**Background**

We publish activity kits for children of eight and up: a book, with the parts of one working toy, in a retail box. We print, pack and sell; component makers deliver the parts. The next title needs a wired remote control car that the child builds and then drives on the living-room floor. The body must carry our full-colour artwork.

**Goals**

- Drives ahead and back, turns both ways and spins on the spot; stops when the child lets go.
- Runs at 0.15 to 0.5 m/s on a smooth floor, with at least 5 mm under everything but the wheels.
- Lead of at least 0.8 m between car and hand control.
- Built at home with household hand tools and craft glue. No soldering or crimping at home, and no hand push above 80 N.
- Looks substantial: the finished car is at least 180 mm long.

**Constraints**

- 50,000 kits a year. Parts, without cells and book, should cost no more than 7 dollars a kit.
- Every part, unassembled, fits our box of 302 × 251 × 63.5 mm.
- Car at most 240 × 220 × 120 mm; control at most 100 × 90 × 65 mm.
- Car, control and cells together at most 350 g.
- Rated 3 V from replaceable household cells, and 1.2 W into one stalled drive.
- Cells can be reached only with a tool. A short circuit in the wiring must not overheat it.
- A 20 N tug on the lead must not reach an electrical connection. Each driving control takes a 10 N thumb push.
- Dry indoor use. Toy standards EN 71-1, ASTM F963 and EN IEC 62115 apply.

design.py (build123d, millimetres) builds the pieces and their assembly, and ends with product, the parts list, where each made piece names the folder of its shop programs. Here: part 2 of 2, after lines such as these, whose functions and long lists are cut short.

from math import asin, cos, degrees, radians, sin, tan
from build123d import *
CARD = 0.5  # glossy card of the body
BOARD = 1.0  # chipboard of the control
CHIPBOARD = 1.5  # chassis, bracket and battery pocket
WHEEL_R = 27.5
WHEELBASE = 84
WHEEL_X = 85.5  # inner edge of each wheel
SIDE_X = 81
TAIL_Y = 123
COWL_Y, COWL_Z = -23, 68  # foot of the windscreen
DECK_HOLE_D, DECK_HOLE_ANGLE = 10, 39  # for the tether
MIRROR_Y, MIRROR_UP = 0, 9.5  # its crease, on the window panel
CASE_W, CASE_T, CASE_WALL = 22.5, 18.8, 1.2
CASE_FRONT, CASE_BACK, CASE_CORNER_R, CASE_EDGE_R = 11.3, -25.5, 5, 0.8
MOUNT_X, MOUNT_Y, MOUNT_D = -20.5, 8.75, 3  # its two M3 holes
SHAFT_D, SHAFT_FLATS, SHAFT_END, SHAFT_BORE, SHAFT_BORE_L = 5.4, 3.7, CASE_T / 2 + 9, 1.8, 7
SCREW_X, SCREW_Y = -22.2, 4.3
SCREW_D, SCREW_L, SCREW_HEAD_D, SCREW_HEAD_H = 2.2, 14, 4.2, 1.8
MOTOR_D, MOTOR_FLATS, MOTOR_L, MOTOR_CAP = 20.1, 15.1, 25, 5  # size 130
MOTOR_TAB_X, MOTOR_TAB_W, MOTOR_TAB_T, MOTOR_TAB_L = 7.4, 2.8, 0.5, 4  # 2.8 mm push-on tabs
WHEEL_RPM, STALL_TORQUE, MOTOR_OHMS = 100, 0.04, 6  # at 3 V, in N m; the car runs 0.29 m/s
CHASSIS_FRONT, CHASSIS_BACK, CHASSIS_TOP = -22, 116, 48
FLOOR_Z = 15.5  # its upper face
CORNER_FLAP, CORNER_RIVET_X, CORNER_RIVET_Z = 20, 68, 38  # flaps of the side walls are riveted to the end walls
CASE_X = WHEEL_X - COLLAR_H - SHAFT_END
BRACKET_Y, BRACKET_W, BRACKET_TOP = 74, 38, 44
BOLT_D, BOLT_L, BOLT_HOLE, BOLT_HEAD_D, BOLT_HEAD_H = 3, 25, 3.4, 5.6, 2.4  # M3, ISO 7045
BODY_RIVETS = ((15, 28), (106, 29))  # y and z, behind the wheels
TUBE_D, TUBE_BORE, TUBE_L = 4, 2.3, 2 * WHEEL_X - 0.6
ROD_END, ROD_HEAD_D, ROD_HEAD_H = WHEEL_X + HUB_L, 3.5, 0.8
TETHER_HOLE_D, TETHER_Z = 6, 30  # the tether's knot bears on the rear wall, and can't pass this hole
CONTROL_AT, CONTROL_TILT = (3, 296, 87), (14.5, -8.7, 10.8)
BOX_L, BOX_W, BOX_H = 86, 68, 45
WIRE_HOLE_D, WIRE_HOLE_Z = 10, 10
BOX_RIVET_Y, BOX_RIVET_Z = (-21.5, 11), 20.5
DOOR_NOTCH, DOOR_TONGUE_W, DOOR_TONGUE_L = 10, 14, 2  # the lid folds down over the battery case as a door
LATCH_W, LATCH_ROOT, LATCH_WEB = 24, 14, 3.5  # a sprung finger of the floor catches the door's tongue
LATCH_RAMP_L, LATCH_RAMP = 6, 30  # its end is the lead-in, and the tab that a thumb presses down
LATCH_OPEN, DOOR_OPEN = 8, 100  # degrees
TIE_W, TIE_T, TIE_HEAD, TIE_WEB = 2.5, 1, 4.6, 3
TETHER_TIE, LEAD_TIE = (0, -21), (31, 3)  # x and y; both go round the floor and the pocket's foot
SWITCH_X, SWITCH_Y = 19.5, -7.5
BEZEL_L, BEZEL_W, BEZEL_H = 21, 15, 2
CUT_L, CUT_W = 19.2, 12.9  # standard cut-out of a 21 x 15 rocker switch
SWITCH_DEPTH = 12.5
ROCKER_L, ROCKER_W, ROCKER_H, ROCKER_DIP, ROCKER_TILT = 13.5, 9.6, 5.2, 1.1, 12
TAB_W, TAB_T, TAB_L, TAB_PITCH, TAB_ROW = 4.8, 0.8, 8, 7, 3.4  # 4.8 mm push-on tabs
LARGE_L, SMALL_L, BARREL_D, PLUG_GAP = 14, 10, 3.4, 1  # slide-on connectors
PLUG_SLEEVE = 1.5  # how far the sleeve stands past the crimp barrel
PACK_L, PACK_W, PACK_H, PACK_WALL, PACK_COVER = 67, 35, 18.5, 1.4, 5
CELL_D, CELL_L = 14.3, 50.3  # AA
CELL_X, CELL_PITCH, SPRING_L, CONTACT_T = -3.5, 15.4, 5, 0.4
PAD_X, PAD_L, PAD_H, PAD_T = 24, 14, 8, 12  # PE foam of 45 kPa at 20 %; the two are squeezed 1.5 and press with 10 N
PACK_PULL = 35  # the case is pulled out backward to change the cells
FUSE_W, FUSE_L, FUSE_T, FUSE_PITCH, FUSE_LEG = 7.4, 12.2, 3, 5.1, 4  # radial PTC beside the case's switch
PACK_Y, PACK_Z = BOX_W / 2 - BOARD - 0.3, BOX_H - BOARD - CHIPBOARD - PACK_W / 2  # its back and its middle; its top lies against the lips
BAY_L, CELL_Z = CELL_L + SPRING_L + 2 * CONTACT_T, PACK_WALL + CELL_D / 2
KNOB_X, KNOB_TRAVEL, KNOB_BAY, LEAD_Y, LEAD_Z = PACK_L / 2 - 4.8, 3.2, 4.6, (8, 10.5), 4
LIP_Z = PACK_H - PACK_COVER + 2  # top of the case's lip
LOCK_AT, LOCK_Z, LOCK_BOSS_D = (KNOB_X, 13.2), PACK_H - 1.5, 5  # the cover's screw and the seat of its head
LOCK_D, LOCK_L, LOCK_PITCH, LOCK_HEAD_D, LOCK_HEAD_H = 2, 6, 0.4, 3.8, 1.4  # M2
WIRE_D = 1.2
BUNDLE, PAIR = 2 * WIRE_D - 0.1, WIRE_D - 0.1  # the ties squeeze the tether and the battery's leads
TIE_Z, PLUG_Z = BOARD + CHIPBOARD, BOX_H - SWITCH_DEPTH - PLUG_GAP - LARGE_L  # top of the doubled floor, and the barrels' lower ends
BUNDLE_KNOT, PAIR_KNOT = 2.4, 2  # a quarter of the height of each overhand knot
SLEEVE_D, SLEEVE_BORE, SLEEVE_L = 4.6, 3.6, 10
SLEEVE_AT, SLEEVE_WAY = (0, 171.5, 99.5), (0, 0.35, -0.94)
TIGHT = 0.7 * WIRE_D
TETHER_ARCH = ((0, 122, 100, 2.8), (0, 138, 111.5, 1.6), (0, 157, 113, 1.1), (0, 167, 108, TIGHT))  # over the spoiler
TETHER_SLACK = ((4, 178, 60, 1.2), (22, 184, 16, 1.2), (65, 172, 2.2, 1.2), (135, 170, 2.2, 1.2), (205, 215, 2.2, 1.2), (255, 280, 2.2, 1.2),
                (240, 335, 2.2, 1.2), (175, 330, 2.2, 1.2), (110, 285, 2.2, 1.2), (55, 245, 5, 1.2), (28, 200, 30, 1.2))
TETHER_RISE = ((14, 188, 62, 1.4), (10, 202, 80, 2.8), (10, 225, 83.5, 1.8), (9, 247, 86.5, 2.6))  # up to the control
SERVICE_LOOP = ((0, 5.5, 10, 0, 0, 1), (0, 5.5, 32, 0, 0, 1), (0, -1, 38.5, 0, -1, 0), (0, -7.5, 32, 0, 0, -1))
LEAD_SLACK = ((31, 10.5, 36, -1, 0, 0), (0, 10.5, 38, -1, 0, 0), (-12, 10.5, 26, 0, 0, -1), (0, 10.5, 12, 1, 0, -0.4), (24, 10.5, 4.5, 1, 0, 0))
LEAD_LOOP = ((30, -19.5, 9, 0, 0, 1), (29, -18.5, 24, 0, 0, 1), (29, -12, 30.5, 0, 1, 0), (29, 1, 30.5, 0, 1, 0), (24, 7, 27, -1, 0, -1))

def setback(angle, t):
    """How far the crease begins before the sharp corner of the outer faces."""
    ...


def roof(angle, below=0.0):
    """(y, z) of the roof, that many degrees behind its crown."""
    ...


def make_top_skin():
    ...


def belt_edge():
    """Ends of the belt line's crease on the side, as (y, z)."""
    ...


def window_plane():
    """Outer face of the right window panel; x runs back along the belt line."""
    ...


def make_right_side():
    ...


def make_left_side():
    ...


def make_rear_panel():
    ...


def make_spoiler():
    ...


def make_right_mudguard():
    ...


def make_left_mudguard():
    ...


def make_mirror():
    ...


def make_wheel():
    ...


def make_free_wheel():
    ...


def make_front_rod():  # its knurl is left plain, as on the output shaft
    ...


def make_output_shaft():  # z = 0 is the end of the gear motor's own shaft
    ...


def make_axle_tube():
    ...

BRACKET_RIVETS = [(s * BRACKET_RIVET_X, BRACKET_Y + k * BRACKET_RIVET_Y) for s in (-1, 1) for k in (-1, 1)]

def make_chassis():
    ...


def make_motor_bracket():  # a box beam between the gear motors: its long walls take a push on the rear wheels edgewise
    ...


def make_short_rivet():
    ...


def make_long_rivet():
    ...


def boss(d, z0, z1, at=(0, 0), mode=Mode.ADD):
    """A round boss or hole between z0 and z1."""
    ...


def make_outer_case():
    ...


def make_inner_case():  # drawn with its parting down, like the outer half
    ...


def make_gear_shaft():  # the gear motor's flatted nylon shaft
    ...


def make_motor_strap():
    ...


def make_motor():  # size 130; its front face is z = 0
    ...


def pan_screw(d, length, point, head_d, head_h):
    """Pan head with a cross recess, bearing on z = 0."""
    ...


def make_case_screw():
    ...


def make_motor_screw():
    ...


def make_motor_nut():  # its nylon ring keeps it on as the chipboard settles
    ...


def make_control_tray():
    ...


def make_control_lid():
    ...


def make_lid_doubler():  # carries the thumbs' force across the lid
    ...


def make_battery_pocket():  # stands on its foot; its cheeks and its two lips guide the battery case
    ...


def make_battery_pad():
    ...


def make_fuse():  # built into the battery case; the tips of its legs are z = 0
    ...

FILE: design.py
def make_switch_housing():  # the bezel's underside is z = 0
    with BuildPart() as housing:
        with BuildSketch():
            RectangleRounded(BEZEL_W, BEZEL_L, 0.6)
        extrude(amount=BEZEL_H)
        chamfer(housing.faces().sort_by(Axis.Z)[-1].edges(), 0.3)
        with BuildSketch():
            RectangleRounded(CUT_W - 0.2, CUT_L - 0.4, 0.4)
        extrude(amount=-SWITCH_DEPTH)
        with BuildSketch(Plane.YZ):  # snap wedges behind the lid
            end = CUT_L / 2 - 0.2
            Polygon((end, -BOARD), (end + 0.7, -BOARD - 0.1), (end + 0.7, -BOARD - 0.8), (end, -SWITCH_DEPTH * 0.65), align=None)
            mirror(about=Plane.YZ)
        extrude(amount=CUT_W / 4, both=True)
        with BuildSketch(Plane.XY.offset(BEZEL_H)):  # well for the rocker
            Rectangle(ROCKER_W + 0.4, ROCKER_L + 2)
        extrude(amount=-BEZEL_H - 4.5, mode=Mode.SUBTRACT)
        Cylinder(0.85, ROCKER_W + 2, rotation=(0, 90, 0), mode=Mode.SUBTRACT)
        with Locations((0, 0, -SWITCH_DEPTH - TAB_L / 2)):
            with GridLocations(2 * TAB_ROW, TAB_PITCH, 2, 3):
                Box(TAB_W, TAB_T, TAB_L)
    return housing.part


def make_switch_rocker():  # in its middle position
    half = ROCKER_L / 2
    with BuildPart() as rocker:
        with BuildSketch(Plane.YZ):
            with BuildLine():
                SagittaArc((-half + 0.9, ROCKER_H), (half - 0.9, ROCKER_H), -ROCKER_DIP)
                SagittaArc((half - 0.9, ROCKER_H), (half, -2), 0.5)
                Line((half, -2), (-half, -2))
                SagittaArc((-half, -2), (-half + 0.9, ROCKER_H), 0.5)
            make_face()
        extrude(amount=ROCKER_W / 2, both=True)
        Cylinder(0.8, ROCKER_W + 1.9, rotation=(0, 90, 0))
    return rocker.part


def receptacle(tab_w, tab_t, grip, length):
    """Slide-on connector, its mouth at z = 0: two curls that spring on the tab, and a crimp barrel."""
    with BuildPart() as part:
        with BuildSketch():
            RectangleRounded(tab_w + 0.8, tab_t + 1.2, 0.6)
            Rectangle(tab_w + 0.1, tab_t - 0.04, mode=Mode.SUBTRACT)
        extrude(amount=-grip)
        with BuildSketch(Plane.XY.offset(-grip)):
            RectangleRounded(tab_w + 0.8, tab_t + 1.2, 0.6)
        extrude(amount=-0.5)
        barrel = min(tab_w + 0.4, BARREL_D)
        boss(barrel, -grip - 0.5, -length)
        boss(barrel - 0.7, -grip - 2, -length, mode=Mode.SUBTRACT)
    return part.part


def make_large_connector():
    return receptacle(TAB_W, TAB_T, TAB_L - 0.8, LARGE_L)


def make_small_connector():
    return receptacle(MOTOR_TAB_W, MOTOR_TAB_T, MOTOR_TAB_L, SMALL_L)


def make_connector_sleeve():  # covers tab, receptacle and barrel
    with BuildPart() as sleeve:
        with BuildSketch(Plane.XY.offset(PLUG_GAP - 0.2)):
            RectangleRounded(TAB_W + 1.6, BARREL_D + 0.8, 1)
        extrude(amount=0.2 - PLUG_GAP - LARGE_L - PLUG_SLEEVE)
        with BuildSketch(Plane.XY.offset(PLUG_GAP)):
            RectangleRounded(TAB_W + 0.8, TAB_T + 1.2, 0.6)
        extrude(amount=0.3 - PLUG_GAP - TAB_L, mode=Mode.SUBTRACT)
        boss(BARREL_D, 0.3 - TAB_L, -LARGE_L - PLUG_SLEEVE, mode=Mode.SUBTRACT)
    return sleeve.part


def pack_block(z0, z1):
    """The battery case's rounded outside between two heights; its back is z = 0."""
    with BuildPart() as block:
        Box(PACK_L, PACK_W, PACK_H, align=(Align.CENTER, Align.CENTER, Align.MIN))
        fillet(block.edges(), CHIPBOARD + 0.1)
        with Locations((0, 0, (z0 + z1) / 2)):
            Box(PACK_L + 2, PACK_W + 2, z1 - z0, mode=Mode.INTERSECT)
    return block.part


def make_battery_case():
    joint = PACK_H - PACK_COVER
    with BuildPart() as case:
        add(pack_block(0, joint))
        with BuildSketch(Plane.XY.offset(joint)):  # lip for the cover
            RectangleRounded(PACK_L - 2 * PACK_WALL, PACK_W - 2 * PACK_WALL, 0.5)
        extrude(amount=LIP_Z - joint)
        with BuildSketch(Plane.XY.offset(PACK_WALL)):
            with Locations((CELL_X, 0)):
                Rectangle(BAY_L, CELL_PITCH + CELL_D + 0.6)
            with Locations((KNOB_X, 0)):
                Rectangle(KNOB_BAY, CELL_PITCH + CELL_D + 0.6)  # room for the slide switch, the fuse and the leads
        extrude(amount=PACK_H, mode=Mode.SUBTRACT)
        boss(LOCK_BOSS_D, PACK_WALL, LIP_Z, LOCK_AT)
        boss(LOCK_D, LOCK_Z - LOCK_L - 1, LIP_Z, LOCK_AT, Mode.SUBTRACT)
        with Locations((KNOB_X, 0, 0)):
            Box(3.2, 4.3 + KNOB_TRAVEL, 2 * PACK_WALL, mode=Mode.SUBTRACT)
        with Locations(*[(PACK_L / 2, y, LEAD_Z) for y in LEAD_Y]):
            Cylinder(WIRE_D / 2 + 0.2, 6, rotation=(0, 90, 0), mode=Mode.SUBTRACT)
    return case.part


def make_battery_cover():
    joint = PACK_H - PACK_COVER
    with BuildPart() as cover:
        add(pack_block(joint, PACK_H))
        chamfer(cover.faces().sort_by(Axis.Z)[0].edges(), 0.3)
        with BuildSketch(Plane.XY.offset(joint)):
            RectangleRounded(PACK_L - 2 * PACK_WALL, PACK_W - 2 * PACK_WALL, 0.5)
        extrude(amount=PACK_COVER - PACK_WALL, mode=Mode.SUBTRACT)
        boss(LOCK_BOSS_D + 1, LIP_Z, PACK_H - PACK_WALL, LOCK_AT)
        boss(LOCK_D + 0.2, LIP_Z, LOCK_Z, LOCK_AT, Mode.SUBTRACT)
        boss(LOCK_HEAD_D + 0.4, LOCK_Z, PACK_H, LOCK_AT, Mode.SUBTRACT)
    return cover.part


def make_cover_screw():  # a toy's cells come out only with a tool; the neck that keeps it in the cover is left out
    return pan_screw(LOCK_D, LOCK_L, 0.25, LOCK_HEAD_D, LOCK_HEAD_H)


def make_battery_knob():  # switched on
    with BuildPart() as knob:
        Box(3, 4.3, 2 * PACK_WALL + 0.2)
        with Locations((0, 0, PACK_WALL + 0.6)):
            Box(4.2, 9, 1.1)
    return knob.part


def contact_plate(width):
    with BuildPart() as plate:
        Box(CONTACT_T, width, CELL_D / 2 + 5, align=(Align.CENTER, Align.CENTER, Align.MIN))
    return plate.part


def make_cell_bridge():  # joins the two cells in series
    return contact_plate(CELL_PITCH + 9)


def make_cell_terminal():
    return contact_plate(9)


def make_cell_spring():  # conical, at its fitted length; 8 free
    with BuildPart() as spring:
        with BuildSketch(Plane.XZ):
            Polygon((2.9, 0), (3.5, 0), (1.8, SPRING_L), (0.6, SPRING_L), (0.6, SPRING_L - 0.6), (1.4, SPRING_L - 0.6), align=None)
        revolve(axis=Axis.Z)
    return spring.part


def make_cell():  # AA
    with BuildPart() as cell:
        boss(CELL_D, 0, CELL_L - 1.2)
        chamfer(cell.edges().filter_by(GeomType.CIRCLE), 0.4)
        boss(5.1, CELL_L - 1.2, CELL_L)
    return cell.part


def tie(wires):
    """Cable tie drawn round the doubled floor, which lies under z = 0, and wires of that height on it."""
    with BuildPart() as part:
        with BuildSketch(Plane.XZ):
            with Locations((0, (wires - TIE_Z) / 2)):
                RectangleRounded(TIE_WEB + 2 * TIE_T, wires + TIE_Z + 2 * TIE_T, TIE_T)
                Rectangle(TIE_WEB, wires + TIE_Z, mode=Mode.SUBTRACT)
        extrude(amount=TIE_W / 2, both=True)
        with BuildSketch(Plane.XY.offset(wires + 0.4)):  # head, with the tunnel for the tail
            RectangleRounded(TIE_HEAD, TIE_HEAD, 0.5)
            Rectangle(TIE_HEAD - 2 * TIE_T, TIE_HEAD - 2 * TIE_T, mode=Mode.SUBTRACT)
        extrude(amount=TIE_HEAD - TIE_T - 0.2)
    return part.part


def make_control_tie():
    return tie(BUNDLE)


def make_lead_tie():
    return tie(PAIR)


def make_tether_sleeve():
    with BuildPart() as sleeve:
        boss(SLEEVE_D, -SLEEVE_L / 2, SLEEVE_L / 2)
        boss(SLEEVE_BORE, -SLEEVE_L / 2, SLEEVE_L / 2, mode=Mode.SUBTRACT)
    return sleeve.part


# Places; the right side comes first in every list
SIDES = {"right": -1, "left": 1}
WHEELS = [Location((s * WHEEL_X, y, WHEEL_R), (0, s * 90, 0)) for y in (WHEELBASE, 0) for s in SIDES.values()]
DRIVES = [Plane((s * CASE_X, WHEELBASE, WHEEL_R), (0, 1, 0), (s, 0, 0)).location for s in SIDES.values()]
MOTOR = Plane((CASE_BACK, 0, 0), (0, 1, 0), (1, 0, 0)).location
MOTOR_PLUGS = [MOTOR * Pos(s * MOTOR_TAB_X, 0, -MOTOR_L - 0.3) * Rot(Z=90) for s in (-1, 1)]
BOLTS = [drive * Pos(MOUNT_X, k * MOUNT_Y, CASE_T / 2) for drive in DRIVES for k in (-1, 1)]
CORNERS = [Location((s * CORNER_RIVET_X, y, CORNER_RIVET_Z), (turn, 0, 0)) for y, turn in ((CHASSIS_FRONT, 90), (CHASSIS_BACK, -90)) for s in SIDES.values()]
MIRROR = Plane(window_plane().from_local_coords((MIRROR_Y - belt_edge()[0].X, MIRROR_UP)), window_plane().y_dir, -window_plane().z_dir)
MIRRORS = [Plane((-s * MIRROR.origin.X, MIRROR.origin.Y, MIRROR.origin.Z), (MIRROR.x_dir.X, -s * MIRROR.x_dir.Y, -s * MIRROR.x_dir.Z),
                 (-s * MIRROR.z_dir.X, MIRROR.z_dir.Y, MIRROR.z_dir.Z)).location for s in SIDES.values()]
CONTROL = Location(CONTROL_AT, CONTROL_TILT)
SWITCHES = [CONTROL * Pos(s * SWITCH_X, SWITCH_Y, BOX_H) for s in SIDES.values()]
SWITCH_PLUGS = [switch * Pos(i * TAB_ROW, j * TAB_PITCH, -SWITCH_DEPTH - PLUG_GAP) for switch in SWITCHES for j in (-1, 0, 1) for i in (-1, 1)]
PACK = CONTROL * Plane((0, PACK_Y, PACK_Z), (1, 0, 0), (0, -1, 0)).location
FUSE = PACK * Plane((KNOB_X + (KNOB_BAY - FUSE_T) / 2, LEAD_Y[0] - 3, PACK_H / 2), (0, 0, 1), (0, -1, 0)).location
BAY_END = (BAY_L - CONTACT_T) / 2
CELLS = [PACK * Pos(CELL_X - s * (BAY_END - CONTACT_T / 2), s * CELL_PITCH / 2, CELL_Z) * Rot(Y=s * 90) for s in (-1, 1)]
SLEEVE = Plane(SLEEVE_AT, z_dir=SLEEVE_WAY).location


def point(place, *p):
    return tuple((place * Pos(*p)).position)


def way(place, *v):
    return tuple((place * Pos(*v)).position - place.position)


# Wiring; a run is a list of (point, direction), and a direction of None follows the neighbours
def run(place, *points):
    return [(Vector(point(place, *p[:3])), Vector(way(place, *p[3:])) if p[3:] else None) for p in points]


def headed(points):
    return [(p, (d or (points[k + 1][0] - p).normalized() + (p - points[k - 1][0]).normalized()).normalized()) for k, (p, d) in enumerate(points)]


def wire(colour, points, on_battery=0):
    return {"d": WIRE_D, "finish": f"{colour} PVC", "through": [["battery" if k < on_battery else "frame", list(p), list(d)] for k,
                                                                (p, d) in enumerate(headed(points))]}


def knot(place, size):
    """An overhand knot that stands on the x axis of place, and runs toward +x."""
    loop = [(-sin(t) - 2 * sin(2 * t), -1.2 * sin(3 * t), 2 + cos(t) - 2 * cos(2 * t)) for t in (0.4 * k for k in range(-6, 7))]
    line = [(-2.4, 0.7, 0.15), *loop, (2.4, -0.7, 0.15)]
    return run(place, (-4 * size, 0, 0, 1, 0, 0), *[[v * size for v in p] for p in line], (4 * size, 0, 0, 1, 0, 0))


def beside(middle, offset):
    """A wire that keeps its place in a bundle along middle."""
    points = []
    for p, d in headed(middle):
        if points and points[-1][1].get_angle(d) > 0.1:
            offset = offset.rotate(Axis((0, 0, 0), points[-1][1].cross(d)), points[-1][1].get_angle(d))
        points.append((p + offset, d))
    return points


def through_tie(at, heading, wires, size):
    """Through a tie in the control and on through the knot behind it, along y."""
    (x, y), z = at, TIE_Z + wires / 2
    behind = CONTROL * Plane((x, y + heading * (TIE_W / 2 + 4 * size), z + 0.4 * size), (0, heading, 0.1), (0, -0.1 * heading, 1)).location
    return run(CONTROL, (x, y - heading * TIE_W, z, 0, heading, 0)) + knot(behind, size)


def tether(strand):
    """One of the four loosely twisted wires: through the bracket, the knot and the rear wall of the car, and through tie, knot and service loop in the control."""
    deck, wall, gap = roof(DECK_HOLE_ANGLE), CHASSIS_BACK - CHIPBOARD, TAIL_Y - CARD - BUNDLE
    anchor = Plane((0, wall - 4 * BUNDLE_KNOT, TETHER_Z), (0, 1, 0), (0, 0, 1)).location
    in_car = [*run(Location(), *[(0, BRACKET_Y + s * BRACKET_W / 2, TETHER_Z, 0, 1, 0) for s in (-1, 1)]), *knot(anchor, BUNDLE_KNOT),
              *run(Location(), (0, gap, TETHER_Z + gap - wall, 0, 0, 1), (0, gap, CHASSIS_TOP, 0, 0, 1))]
    outside, slack = ((0, deck.X - 3, COWL_Z + 6, 1.4), (0, deck.X, deck.Y, 2.6), *TETHER_ARCH), TETHER_SLACK + TETHER_RISE
    in_box = through_tie(TETHER_TIE, 1, BUNDLE, BUNDLE_KNOT)
    middle = headed([*in_car, *run(Location(), *[p[:3] for p in outside]), *run(SLEEVE, *[(0, 0, s * SLEEVE_L / 2, 0, 0, 1) for s in (-0.8, 1)]),
                     *run(Location(), *[p[:3] for p in slack]), *run(CONTROL, (0, -BOX_W / 2, WIRE_HOLE_Z - 1)), in_box[0]])
    spread = [*[TIGHT] * len(in_car), *[p[3] for p in outside], TIGHT, TIGHT, *[p[3] for p in slack], 2, TIGHT]
    across, twist, points = Vector(1, 0, 0), 45 + 90 * strand, []
    for k, ((p, d), r) in enumerate(zip(middle, spread)):
        across = (across - d * across.dot(d)).normalized()
        twist += min((p - middle[k - 1][0]).length * 2.5, 90) if k and max(r, spread[k - 1]) > TIGHT else 0
        points.append((p + across.rotate(Axis((0, 0, 0), d), twist) * r, d))
    # in the control's tie they lie square again; the loop behind the knot lets the wired lid be lifted clear of the tray
    corner = min((Vector(way(CONTROL, i, 0, j)).normalized() * TIGHT for i in (-1, 1) for j in (-1, 1)), key=lambda c: (middle[-1][0] + c - points[-1][0]).length)
    return points[:-1] + beside(in_box + run(CONTROL, *SERVICE_LOOP), corner)


def motor_wire(strand, colour, side, tab):
    """From a motor's tab to a middle tab of its rocker. The control faces the car's tail, so the rocker on the same side works it."""
    s, k = side, (side + 1) // 2
    x, y, z = point(DRIVES[k] * MOTOR_PLUGS[(1 - tab * s) // 2], 0, 0, 2 - SMALL_L)
    u, lane = s * SWITCH_X + tab * TAB_ROW, TIE_Z + WIRE_D * (1.1 - tab * s / 2)  # both run under the jumpers
    in_car = run(Location(), (x, y, z, 0, -1, 0), (x, y - 2, z, 0, -1, 0), (x - s * 10, y - 11, z, -s, 0, 0), (s * 25, y - 2, (z + TETHER_Z) / 2),
                 (s * 5, y + 16, TETHER_Z - 1.5 * tab))
    in_box = run(CONTROL, (s * (7.5 - tab * s), SWITCH_Y, PLUG_Z - 5, 0, 0, -1), (s * 12.5, SWITCH_Y, lane, s, 0, 0), (u, SWITCH_Y, lane + 5, 0, 0, 1),
                 (u, SWITCH_Y, PLUG_Z + 2, 0, 0, 1))
    return wire(colour, in_car + tether(strand) + in_box)


def link(colour, a, b, *between):
    """A short wire between two connectors, through the points between; each end is (x, y) in the control."""
    out = PLUG_Z - PLUG_SLEEVE
    return wire(colour, run(CONTROL, (*a, PLUG_Z + 2, 0, 0, -1), (*a, out, 0, 0, -1), *between, (*b, out, 0, 0, 1), (*b, PLUG_Z + 2, 0, 0, 1)))


def tab_at(side, row, end, share):
    """Place of a wire in a connector on an end tab; two wires share a barrel, side by side."""
    return side * SWITCH_X + row * TAB_ROW, SWITCH_Y + end * TAB_PITCH + share * (WIRE_D / 2 + 0.05)


def jumper(colour, side, row, dip):
    """Crosses under a rocker, from a rear tab to the front tab of the other row."""
    return link(colour, tab_at(side, row, 1, -1), tab_at(side, -row, -1, 1), (side * SWITCH_X, SWITCH_Y, PLUG_Z - dip))


def feed_link(colour, row, y, z):
    """From a front tab of the left rocker to one of the right, over the tether."""
    a, b = tab_at(1, row, -1, -1), tab_at(-1, row, -1, -1)
    low = [(x, (v + y) / 2, PLUG_Z - 7, 0, heading, 0) for (x, v), heading in ((a, -1), (b, 1))]
    return link(colour, a, b, low[0], (a[0] - 3, y, PLUG_Z - 1), ((a[0] + b[0]) / 2, y, z), (b[0] + 3, y, PLUG_Z - 1), low[1])


def supply_lead(colour, height, row):
    """From the battery case through its slack, the tie, the knot and a service loop to a rear tab of the left rocker."""
    lane, back, z = PACK_L / 2 + 4.8, PACK_Y - LEAD_Z, PACK_Z + height
    x, y = tab_at(1, row, 1, 1)
    at_case = run(CONTROL, (PACK_L / 2 - 2, back, z, 1, 0, 0), (PACK_L / 2, back, z, 1, 0, 0), (lane, back - 5, z, 0, -1, 0), (lane, LEAD_SLACK[0][1] + 7, z, 0, -1, 0))
    pair = run(CONTROL, *LEAD_SLACK) + through_tie(LEAD_TIE, -1, PAIR, PAIR_KNOT) + run(CONTROL, *LEAD_LOOP)
    at_tab = run(CONTROL, (x, y + 7.5, PLUG_Z - 2, 0, 0, -1), (x, y + 3.75, PLUG_Z - 6, 0, -1, 0), (x, y, PLUG_Z - 2, 0, 0, 1), (x, y, PLUG_Z + 2, 0, 0, 1))
    return wire(colour, at_case + beside(pair, Vector(way(CONTROL, 0, -row * WIRE_D / 2, 0))) + at_tab, on_battery=3)


def copies(name, *numbers):
    return [f"{name}-{n}" for n in numbers]


def put(names, direction=None, travel=30, **more):
    return {"put": [names] if isinstance(names, str) else names, **({"from": list(direction), "travel": travel} if direction else {}), **more}


def gear_motor_steps(n, s):
    """The steel stub is pressed in at the factory, with the gear case lying on its back."""
    unit = [f"{name}-{n}" for name in ("Outer case", "Inner case", "Gear shaft", "Motor", "Motor strap")] + copies("Case screw", 2 * n - 1, 2 * n)
    return {"group": f"gear motor {n}", "steps": [put(unit), put(f"Output shaft-{n}", (s, 0, 0), 10)]}


if __name__ == "__main__":
    wheel, mirror_tab, short_rivet, long_rivet, pad = make_wheel(), make_mirror(), make_short_rivet(), make_long_rivet(), make_battery_pad()
    outer_case, inner_case, screw, strap, motor = make_outer_case(), make_inner_case(), make_case_screw(), make_motor_strap(), make_motor()
    gear_shaft, output_shaft, bolt, nut = make_gear_shaft(), make_output_shaft(), make_motor_screw(), make_motor_nut()
    small, large, sleeve = make_small_connector(), make_large_connector(), make_connector_sleeve()
    housing, rocker, cell, spring, terminal = make_switch_housing(), make_switch_rocker(), make_cell(), make_cell_spring(), make_cell_terminal()
    assembly = Compound(children=[
        Location() * make_chassis(),  # Chassis-1
        Location() * make_top_skin(),  # Top skin-1
        Location() * make_right_side(),  # Right side-1
        Location() * make_left_side(),  # Left side-1
        Location() * make_rear_panel(),  # Rear panel-1
        Location() * make_spoiler(),  # Spoiler-1
        Location() * make_right_mudguard(),  # Right mudguard-1
        Location() * make_left_mudguard(),  # Left mudguard-1
        *[place * mirror_tab for place in MIRRORS],  # Mirror
        *[place * wheel for place in WHEELS[:3]],  # Wheel
        WHEELS[3] * make_free_wheel(),  # Free wheel-1
        Location((0, 0, WHEEL_R), (0, 90, 0)) * make_front_rod(),  # Front rod-1
        Location((0, 0, WHEEL_R), (0, 90, 0)) * make_axle_tube(),  # Axle tube-1
        Location() * make_motor_bracket(),  # Motor bracket-1
        *[Location((x, y, FLOOR_Z - CHIPBOARD), (180, 0, 0)) * long_rivet for x, y in BRACKET_RIVETS],  # Long rivet
        *[place * long_rivet for place in CORNERS],  # Long rivet
        *[Location((s * SIDE_X, y, z), (0, s * 90, 0)) * short_rivet for s in SIDES.values() for y, z in BODY_RIVETS],  # Short rivet
        *[drive * outer_case for drive in DRIVES],  # Outer case
        *[drive * Rot(X=180) * inner_case for drive in DRIVES],  # Inner case
        *[drive * Pos(SCREW_X, k * SCREW_Y, CASE_T / 2 - SCREW_HEAD_H - 0.2) * screw for drive in DRIVES for k in (-1, 1)],  # Case screw
        *[drive * strap for drive in DRIVES],  # Motor strap
        *[drive * MOTOR * motor for drive in DRIVES],  # Motor
        *[drive * gear_shaft for drive in DRIVES],  # Gear shaft
        *[drive * Pos(Z=SHAFT_END) * output_shaft for drive in DRIVES],  # Output shaft
        *[place * bolt for place in BOLTS],  # Motor screw
        *[place * Location((0, 0, -CASE_T - CHIPBOARD), (180, 0, 0)) * nut for place in BOLTS],  # Motor nut
        *[drive * plug * small for drive in DRIVES for plug in MOTOR_PLUGS],  # Small connector
        SLEEVE * make_tether_sleeve(),  # Tether sleeve-1
        CONTROL * make_control_tray(),  # Control tray-1
        CONTROL * make_control_lid(),  # Control lid-1
        CONTROL * Pos(Z=BOX_H - BOARD - CHIPBOARD) * make_lid_doubler(),  # Lid doubler-1
        CONTROL * make_battery_pocket(),  # Battery pocket-1
        *[CONTROL * Plane((s * PAD_X + PAD_T / 2, PACK_Y - 1, BOARD), (0, -1, 0), (-1, 0, 0)).location * pad for s in SIDES.values()],  # Battery pad
        *[CONTROL * Location((s * BOX_L / 2, y, BOX_RIVET_Z), (0, s * 90, 0)) * short_rivet for s in SIDES.values() for y in BOX_RIVET_Y],  # Short rivet
        CONTROL * Pos(*TETHER_TIE, TIE_Z) * make_control_tie(),  # Control tie-1
        CONTROL * Pos(*LEAD_TIE, TIE_Z) * make_lead_tie(),  # Lead tie-1
        *[place * housing for place in SWITCHES],  # Switch housing
        *[place * rocker for place in SWITCHES],  # Switch rocker
        *[place * large for place in SWITCH_PLUGS],  # Large connector
        *[place * sleeve for place in SWITCH_PLUGS],  # Connector sleeve
        PACK * make_battery_case(),  # Battery case-1
        PACK * make_battery_cover(),  # Battery cover-1
        PACK * Pos(*LOCK_AT, LOCK_Z) * make_cover_screw(),  # Cover screw-1
        PACK * Pos(KNOB_X, KNOB_TRAVEL / 2, 0) * make_battery_knob(),  # Battery knob-1
        FUSE * make_fuse(),  # Fuse-1
        PACK * Pos(CELL_X - BAY_END, 0, PACK_WALL) * make_cell_bridge(),  # Cell bridge-1
        *[PACK * Pos(CELL_X + BAY_END, s * CELL_PITCH / 2, PACK_WALL) * terminal for s in (-1, 1)],  # Cell terminal
        *[place * spring for place in CELLS],  # Cell spring
        *[place * Pos(Z=SPRING_L) * cell for place in CELLS],  # Cell
    ])

    RED, up, back = "#e0202a paint", way(CONTROL, 0, 0, 1), way(CONTROL, 0, 1, 0)
    down, ahead = way(CONTROL, 0, 0, -1), way(CONTROL, 0, -1, 0)
    made = {
        "Chassis": ("card", "grey card"), "Motor bracket": ("card", "grey card"), "Battery pocket": ("card", "grey card"),
        "Lid doubler": ("card", "grey card"), "Battery pad": ("foam", "dark grey foam"),
        "Top skin": ("card", RED), "Right side": ("card", RED), "Left side": ("card", RED), "Rear panel": ("card", RED), "Spoiler": ("card", RED),
        "Right mudguard": ("card", "#f0c020 paint"), "Left mudguard": ("card", "#f0c020 paint"), "Mirror": ("card", "#8a939e paint"),
        "Control tray": ("card", "#4b3288 paint"), "Control lid": ("card", "#ee3f45 paint"),
        "Wheel": ("PP", "black plastic"), "Free wheel": ("PP", "black plastic"), "Short rivet": ("PA6", "#1558b0 plastic"), "Long rivet": ("PA6", "#1558b0 plastic"),
        "Front rod": ("cold-heading steel C10C", "zinc steel"), "Output shaft": ("cold-heading steel C10C", "zinc steel"), "Axle tube": ("PVC", "white plastic"),
    }
    MOTOR_NAME = "TT gear motor 1:48, 3-6 V, 200 rpm, shaft on one side, 2.8 mm push-on tabs"
    SWITCH_NAME = "rectangular rocker switch 21 x 15, 2-pole, (on)-off-(on) with spring return, 6 A"
    PACK_NAME = "closed battery case for 2 AA cells, 3 V, with its cover on a captive screw, slide switch, built-in 0.9 A resettable fuse and 300 mm leads"
    PLUG_NAME = "slide-on receptacle 4.8 x 0.8, fully insulated"
    TIE_NAME = "cable tie 2.5 x 100, nylon, 80 N"
    pieces = {name: {"folder": name.lower().replace(" ", "_"), "material": material, "finish": finish} for name, (material, finish) in made.items()}
    for name in ("Short rivet", "Long rivet"):  # thin springy clips
        pieces[name]["flexible"] = True
    pieces |= {
        "Outer case": {"bought": MOTOR_NAME, "material": "ABS", "finish": "yellow plastic", "grams": 5.2},
        "Inner case": {"bought": MOTOR_NAME, "material": "ABS", "finish": "yellow plastic", "grams": 5.2},
        "Case screw": {"bought": MOTOR_NAME, "material": "steel", "finish": "zinc steel", "grams": 0.3},
        "Motor strap": {"bought": MOTOR_NAME, "material": "PC", "finish": "clear", "grams": 0.4, "flexible": True},
        "Motor": {"bought": MOTOR_NAME, "material": "steel", "finish": "zinc steel", "grams": 17},
        "Gear shaft": {"bought": MOTOR_NAME, "material": "nylon", "finish": "white plastic", "grams": 0.8},
        "Motor screw": {"bought": f"ISO7045 M{BOLT_D}x{BOLT_L}"},
        "Motor nut": {"bought": f"ISO10511 M{BOLT_D}"},
        "Small connector": {"bought": "slide-on receptacle 2.8 x 0.5", "material": "brass", "finish": "tinned brass", "grams": 0.2},
        "Large connector": {"bought": PLUG_NAME, "material": "brass", "finish": "tinned brass", "grams": 0.45},
        "Connector sleeve": {"bought": PLUG_NAME, "material": "PVC", "finish": "clear", "grams": 0.3},
        "Switch housing": {"bought": SWITCH_NAME, "material": "pa66", "finish": "black plastic", "grams": 4.2},
        "Switch rocker": {"bought": SWITCH_NAME, "material": "pa66", "finish": "black plastic", "grams": 0.9},
        "Battery case": {"bought": PACK_NAME, "material": "ABS", "finish": "black plastic", "grams": 11,
                         "threads": [{"male": False, "d": LOCK_D, "pitch": LOCK_PITCH, "from": [*LOCK_AT, LIP_Z], "to": [*LOCK_AT, LOCK_Z - LOCK_L - 1]}]},
        "Battery cover": {"bought": PACK_NAME, "material": "ABS", "finish": "black plastic", "grams": 4.4},
        "Cover screw": {"bought": PACK_NAME, "material": "steel", "finish": "zinc steel", "grams": 0.2,
                        "threads": [{"male": True, "d": LOCK_D, "pitch": LOCK_PITCH, "from": [0, 0, 0], "to": [0, 0, -LOCK_L]}]},
        "Battery knob": {"bought": PACK_NAME, "material": "ABS", "finish": "grey plastic", "grams": 0.1},
        "Cell bridge": {"bought": PACK_NAME, "material": "steel", "finish": "nickel", "grams": 0.9},
        "Cell terminal": {"bought": PACK_NAME, "material": "steel", "finish": "nickel", "grams": 0.3},
        "Cell spring": {"bought": PACK_NAME, "material": "spring steel", "finish": "nickel", "grams": 0.2},
        "Cell": {"bought": "CELL AA", "grams": 23},
        "Fuse": {"bought": PACK_NAME, "material": "HDPE", "finish": "yellow plastic", "grams": 0.3},
        "Control tie": {"bought": TIE_NAME, "material": "pa66", "finish": "white plastic", "grams": 0.2, "flexible": True},
        "Lead tie": {"bought": TIE_NAME, "material": "pa66", "finish": "white plastic", "grams": 0.2, "flexible": True},
        "Tether sleeve": {"bought": "clear PVC cable sleeve 3.6 x 0.5, 10 long", "material": "PVC", "finish": "clear", "grams": 0.1},
    }

    # Supply: two fresh cells and the fuse, then 2 x 1.4 m of 24 AWG to each motor
    VOLTS, SOURCE_OHMS, TETHER_OHMS = 3, 0.45, 0.23
    stalled = STALL_TORQUE * MOTOR_OHMS / (MOTOR_OHMS + TETHER_OHMS + SOURCE_OHMS)

    bodies, joints, drives = {"frame": []}, [], []
    joins = [["Top skin-1", "Rear panel-1", "glue"], ["Spoiler-1", "Rear panel-1", "glue"], ["Axle tube-1", "Chassis-1", "glue"],
             ["Wheel-3", "Front rod-1", "press"], ["Control tie-1", "Control tray-1", "tie"], ["Lead tie-1", "Control tray-1", "tie"],
             ["Lid doubler-1", "Control lid-1", "glue"], ["Battery pocket-1", "Control tray-1", "glue"],
             *[[c, "Control tray-1", "glue"] for c in copies("Battery pad", 1, 2)],
             *[[c, "Motor bracket-1", "snap"] for c in copies("Long rivet", 1, 2, 3, 4)], *[[c, "Chassis-1", "snap"] for c in copies("Long rivet", 5, 6, 7, 8)],
             *[[c, "Chassis-1", "snap"] for c in copies("Short rivet", 1, 2, 3, 4)],
             *[[c, "Control tray-1", "snap"] for c in copies("Short rivet", 5, 7)], *[[c, "Control lid-1", "snap"] for c in copies("Short rivet", 6, 8)]]
    for n, side in enumerate(SIDES, 1):
        panel_name = f"{side.title()} side-1"
        bodies |= {f"{side} wheel": [f"Wheel-{n}", f"Output shaft-{n}", f"Gear shaft-{n}"], f"{side} rocker": [f"Switch rocker-{n}"]}
        joints.append({"name": f"{side} wheel", "type": "hinge", "on": "frame", "moves": f"{side} wheel", "at": point(DRIVES[n - 1], 0, 0, 0), "axis": [1, 0, 0]})
        joints.append({"name": f"{side} rocker", "type": "hinge", "on": "frame", "moves": f"{side} rocker", "at": point(SWITCHES[n - 1], 0, 0, 0),
                       "axis": way(CONTROL, 1, 0, 0), "range": [-ROCKER_TILT, ROCKER_TILT]})
        drives.append({"joint": f"{side} wheel", "by": [f"Outer case-{n}", f"Gear shaft-{n}"], "rated": STALL_TORQUE / 4, "peak": round(stalled, 3),
                       "speed": WHEEL_RPM * 6, "brake": False})
        joins += [[f"Wheel-{n}", f"Output shaft-{n}", "press"], [f"Gear shaft-{n}", f"Output shaft-{n}", "press"],
                  [panel_name, "Top skin-1", "glue"], [panel_name, "Rear panel-1", "glue"], [panel_name, f"{side.title()} mudguard-1", "glue"],
                  [panel_name, f"Mirror-{n}", "glue"], [f"Switch housing-{n}", "Control lid-1", "snap"]]
        # a slide-on connector grips its tab with two sprung curls and can be pulled off
        joins += [[c, f"Motor-{n}", "press"] for c in copies("Small connector", 2 * n - 1, 2 * n)]
        joins += [[c, f"Switch housing-{n}", "press"] for c in copies("Large connector", *range(6 * n - 5, 6 * n + 1))]
    bodies |= {"battery": ["Battery case-1", "Fuse-1", "Cell bridge-1", *copies("Cell terminal", 1, 2), *copies("Cell spring", 1, 2), *copies("Cell", 1, 2)],
               "battery cover": ["Battery cover-1"], "cover screw": ["Cover screw-1"], "main switch": ["Battery knob-1"]}

    door_open = {"door latch": LATCH_OPEN, "battery door": DOOR_OPEN}
    case_out, unscrewed = door_open | {"battery": PACK_PULL}, 360 * (LIP_Z - LOCK_Z + LOCK_L) / LOCK_PITCH
    hinge_y, hinge_z = BOX_W / 2 - setback(90, BOARD), BOX_H - setback(90, BOARD)
    limbs = [{"name": "door latch", "of": "Control tray-1", "box": [[-LATCH_W / 2 - 1, LATCH_ROOT + 1, -LATCH_RAMP_L], [LATCH_W / 2 + 1, BOX_W, 2 * BOARD]],
              "at": point(CONTROL, 0, LATCH_ROOT + 1, BOARD / 2), "axis": way(CONTROL, -1, 0, 0), "range": [0, LATCH_OPEN]},
             {"name": "battery door", "of": "Control lid-1", "box": [[-BOX_L / 2, hinge_y + 0.5, -2 * DOOR_TONGUE_L], [BOX_L / 2, BOX_W, hinge_z]],
              "at": point(CONTROL, 0, BOX_W / 2 - BOARD / 2, hinge_z), "axis": way(CONTROL, 1, 0, 0), "range": [0, DOOR_OPEN], "after": {"door latch": LATCH_OPEN}}]
    # The latched door shuts the case in and the pads keep it from rattling; drawn off the pads, it is in the fingers
    joints += [{"name": "battery", "type": "slide", "on": "frame", "moves": "battery", "at": point(PACK, 0, 0, 0), "axis": back, "range": [0, PACK_PULL],
                "comes_out": True, "after": door_open, "holds_by": "hand"},
               {"name": "cover screw", "type": "screw", "on": "battery", "moves": "cover screw", "at": point(PACK, *LOCK_AT, LOCK_Z), "axis": ahead,
                "pitch": LOCK_PITCH, "range": [0, unscrewed], "comes_out": True, "after": case_out},
               {"name": "battery cover", "type": "slide", "on": "battery", "moves": "battery cover", "at": point(PACK, 0, 0, PACK_H), "axis": ahead,
                "range": [0, 8], "comes_out": True, "after": case_out | {"cover screw": unscrewed}},
               {"name": "main switch", "type": "slide", "on": "battery", "moves": "main switch", "at": point(PACK, KNOB_X, 0, 0), "axis": down,
                "range": [0, KNOB_TRAVEL], "holds_by": ["Battery knob-1", "Battery case-1"]}]
    bodies |= {"front axle": ["Front rod-1", "Wheel-3"], "free wheel": ["Free wheel-1"]}
    joints += [{"name": name, "type": "hinge", "on": "frame", "moves": name, "at": [0, 0, WHEEL_R], "axis": [1, 0, 0]} for name in ("front axle", "free wheel")]

    order = [
        *[gear_motor_steps(n, s) for n, s in enumerate(SIDES.values(), 1)],
        {"group": "drive", "steps": [put("Motor bracket-1"), *[step for n, s in enumerate(SIDES.values(), 1) for step in (
            put(f"@gear motor {n}", (s, 0, 0), 10), put(copies("Motor screw", 2 * n - 1, 2 * n), (s, 0, 0), BOLT_L + 3),
            put(copies("Motor nut", 2 * n - 1, 2 * n), (-s, 0, 0), 8))]]},
        # the shell is glued up while it is open below, so that every tab is pinched between finger and thumb
        {"group": "shell", "steps": [
            put("Rear panel-1"), put("Right side-1", (-1, 0, 0), 45), put("Left side-1", (1, 0, 0), 45), put("Top skin-1", (0, -0.4, 1), 100),
            put("Spoiler-1", (0, 1, 0), 20), *[put(f"Mirror-{n}", way(place, 0, 0, 1), 15) for n, place in enumerate(MIRRORS, 1)],
            put("Right mudguard-1", (-1, 0, 0), 25), put("Left mudguard-1", (1, 0, 0), 25)]},
        put("Chassis-1"), put(copies("Long rivet", 5, 6), (0, -1, 0), 14), put(copies("Long rivet", 7, 8), (0, 1, 0), 14),
        put("@drive", (0, 0, 1), 40), put(copies("Long rivet", 1, 2, 3, 4), (0, 0, -1), 14),
        # the tether is threaded through deck and rear wall, knotted, led through the bracket and plugged on; the shell slides down along it
        put(copies("Small connector", 1, 2, 3, 4), (0, -1, 0), 10), put("@shell", (0, 0, 1), 50),
        put(copies("Short rivet", 1, 2), (-1, 0, 0), 14), put(copies("Short rivet", 3, 4), (1, 0, 0), 14),
        put("Axle tube-1", (1, 0, 0), TUBE_L + 5),
        {"group": "front axle", "steps": [put("Free wheel-1"), put("Front rod-1", (1, 0, 0), 2 * ROD_END + 5)]}, put("@front axle", (1, 0, 0), 2 * ROD_END + 5),
        # each wheel is pushed home at its hub, against a coin held behind the far shaft or the rod's head; the bracket carries the rear force across
        put(copies("Wheel", 1, 3), (-1, 0, 0), 25), put("Wheel-2", (1, 0, 0), 25),
        put("Tether sleeve-1", in_place="threaded"),  # it goes on the bare wires before their connectors are crimped on
        {"group": "lid", "steps": [put("Control lid-1"), put("Lid doubler-1", down, 15),
                                   *[put([f"Switch housing-{n}", f"Switch rocker-{n}"], up, 25) for n in (1, 2)],
                                   *[put([f"Large connector-{n}", f"Connector sleeve-{n}"], down, 12) for n in range(1, 13)]]},
        {"group": "battery", "steps": [put(["Battery case-1", "Battery knob-1", "Fuse-1", "Cell bridge-1", *copies("Cell terminal", 1, 2),
                                            *copies("Cell spring", 1, 2)]),
                                       put(copies("Cell", 1, 2), ahead, 20), put(["Battery cover-1", "Cover screw-1"], ahead, 10)]},
        {"group": "control", "steps": [put("Control tray-1"), put("Battery pocket-1", up, 50), put(copies("Battery pad", 1, 2), back, 25), put("@battery", back, 25),
                                       put("Control tie-1", in_place="tied"), put("Lead tie-1", in_place="tied"),
                                       put("@lid", path=[way(CONTROL, 0, 0, 3), way(CONTROL, 0, 2, 0), way(CONTROL, 0, 0, BOX_H)]),
                                       put(copies("Short rivet", 5, 6), way(CONTROL, -1, 0, 0), 14),
                                       put(copies("Short rivet", 7, 8), way(CONTROL, 1, 0, 0), 14)]},
        put("@control", (0, 1, 0), 30),
    ]

    product = {
        "name": "Wired remote control race car kit",
        "yearly": 50000,
        "pieces": pieces,
        "bodies": bodies,
        "joins": joins,
        "joints": joints,
        "limbs": limbs,
        "bends": [[c, part] for c in copies("Battery pad", 1, 2) for part in ("Battery case-1", "Battery cover-1")],
        "drives": drives,
        "rolls": {"along": [0, -1, 0], "wheels": [["right wheel", "Wheel-1"], ["left wheel", "Wheel-2"], ["front axle", "Wheel-3"], ["free wheel", "Free wheel-1"]]},
        # One rail: 3 V from two AA cells in series, through the case's fuse and slide switch; 24 AWG wire.
        # It gives 0.4 A running, 0.45 A into one stalled motor and 0.84 A into both; a stalled motor takes 1.2 W, and only while its rocker is held.
        # The red and black leads feed the left rocker's rear tabs, and crossed jumpers bring the rail, reversed, to its front tabs.
        # Two links go on to the right rocker's front tabs, whose jumpers feed its rear tabs.
        # Each rocker's middle tabs drive the motor of its side through one blue and one green tether wire; the left pair is swapped.
        # A rocker springs back to the middle and cuts both poles of its motor. There is no board, brake, encoder or sensor.
        "cables": [
            motor_wire(0, "#1560b8", -1, -1), motor_wire(1, "#00a08c", -1, 1), motor_wire(2, "#1560b8", 1, -1), motor_wire(3, "#00a08c", 1, 1),
            supply_lead("red", LEAD_Y[0], 1), supply_lead("black", LEAD_Y[1], -1),
            *[jumper(colour, s, row, dip) for s in SIDES.values() for colour, row, dip in (("#00a08c", 1, 8), ("#1560b8", -1, 9.6))],
            feed_link("#1560b8", 1, -28, 22), feed_link("#00a08c", -1, -24.5, 20),
        ],
        "order": order,
        "stands": False,
        "mounted": ["Control tray-1"],
        "show": [
            {"move": {"right rocker": ROCKER_TILT, "left rocker": ROCKER_TILT}, "seconds": 0.4},
            {"move": {"roll": 260}, "seconds": 2, "steady": True},
            {"move": {"right rocker": -ROCKER_TILT, "left rocker": -ROCKER_TILT}, "seconds": 0.6},
            {"move": {"roll": 0}, "seconds": 2, "steady": True},
            {"move": {"right rocker": 0, "left rocker": 0}, "seconds": 0.4},
        ],
        "spec": {"grams": 270, "volts": VOLTS, "watts": 1.2},  # the mass is an estimate: car, control and cells
    }
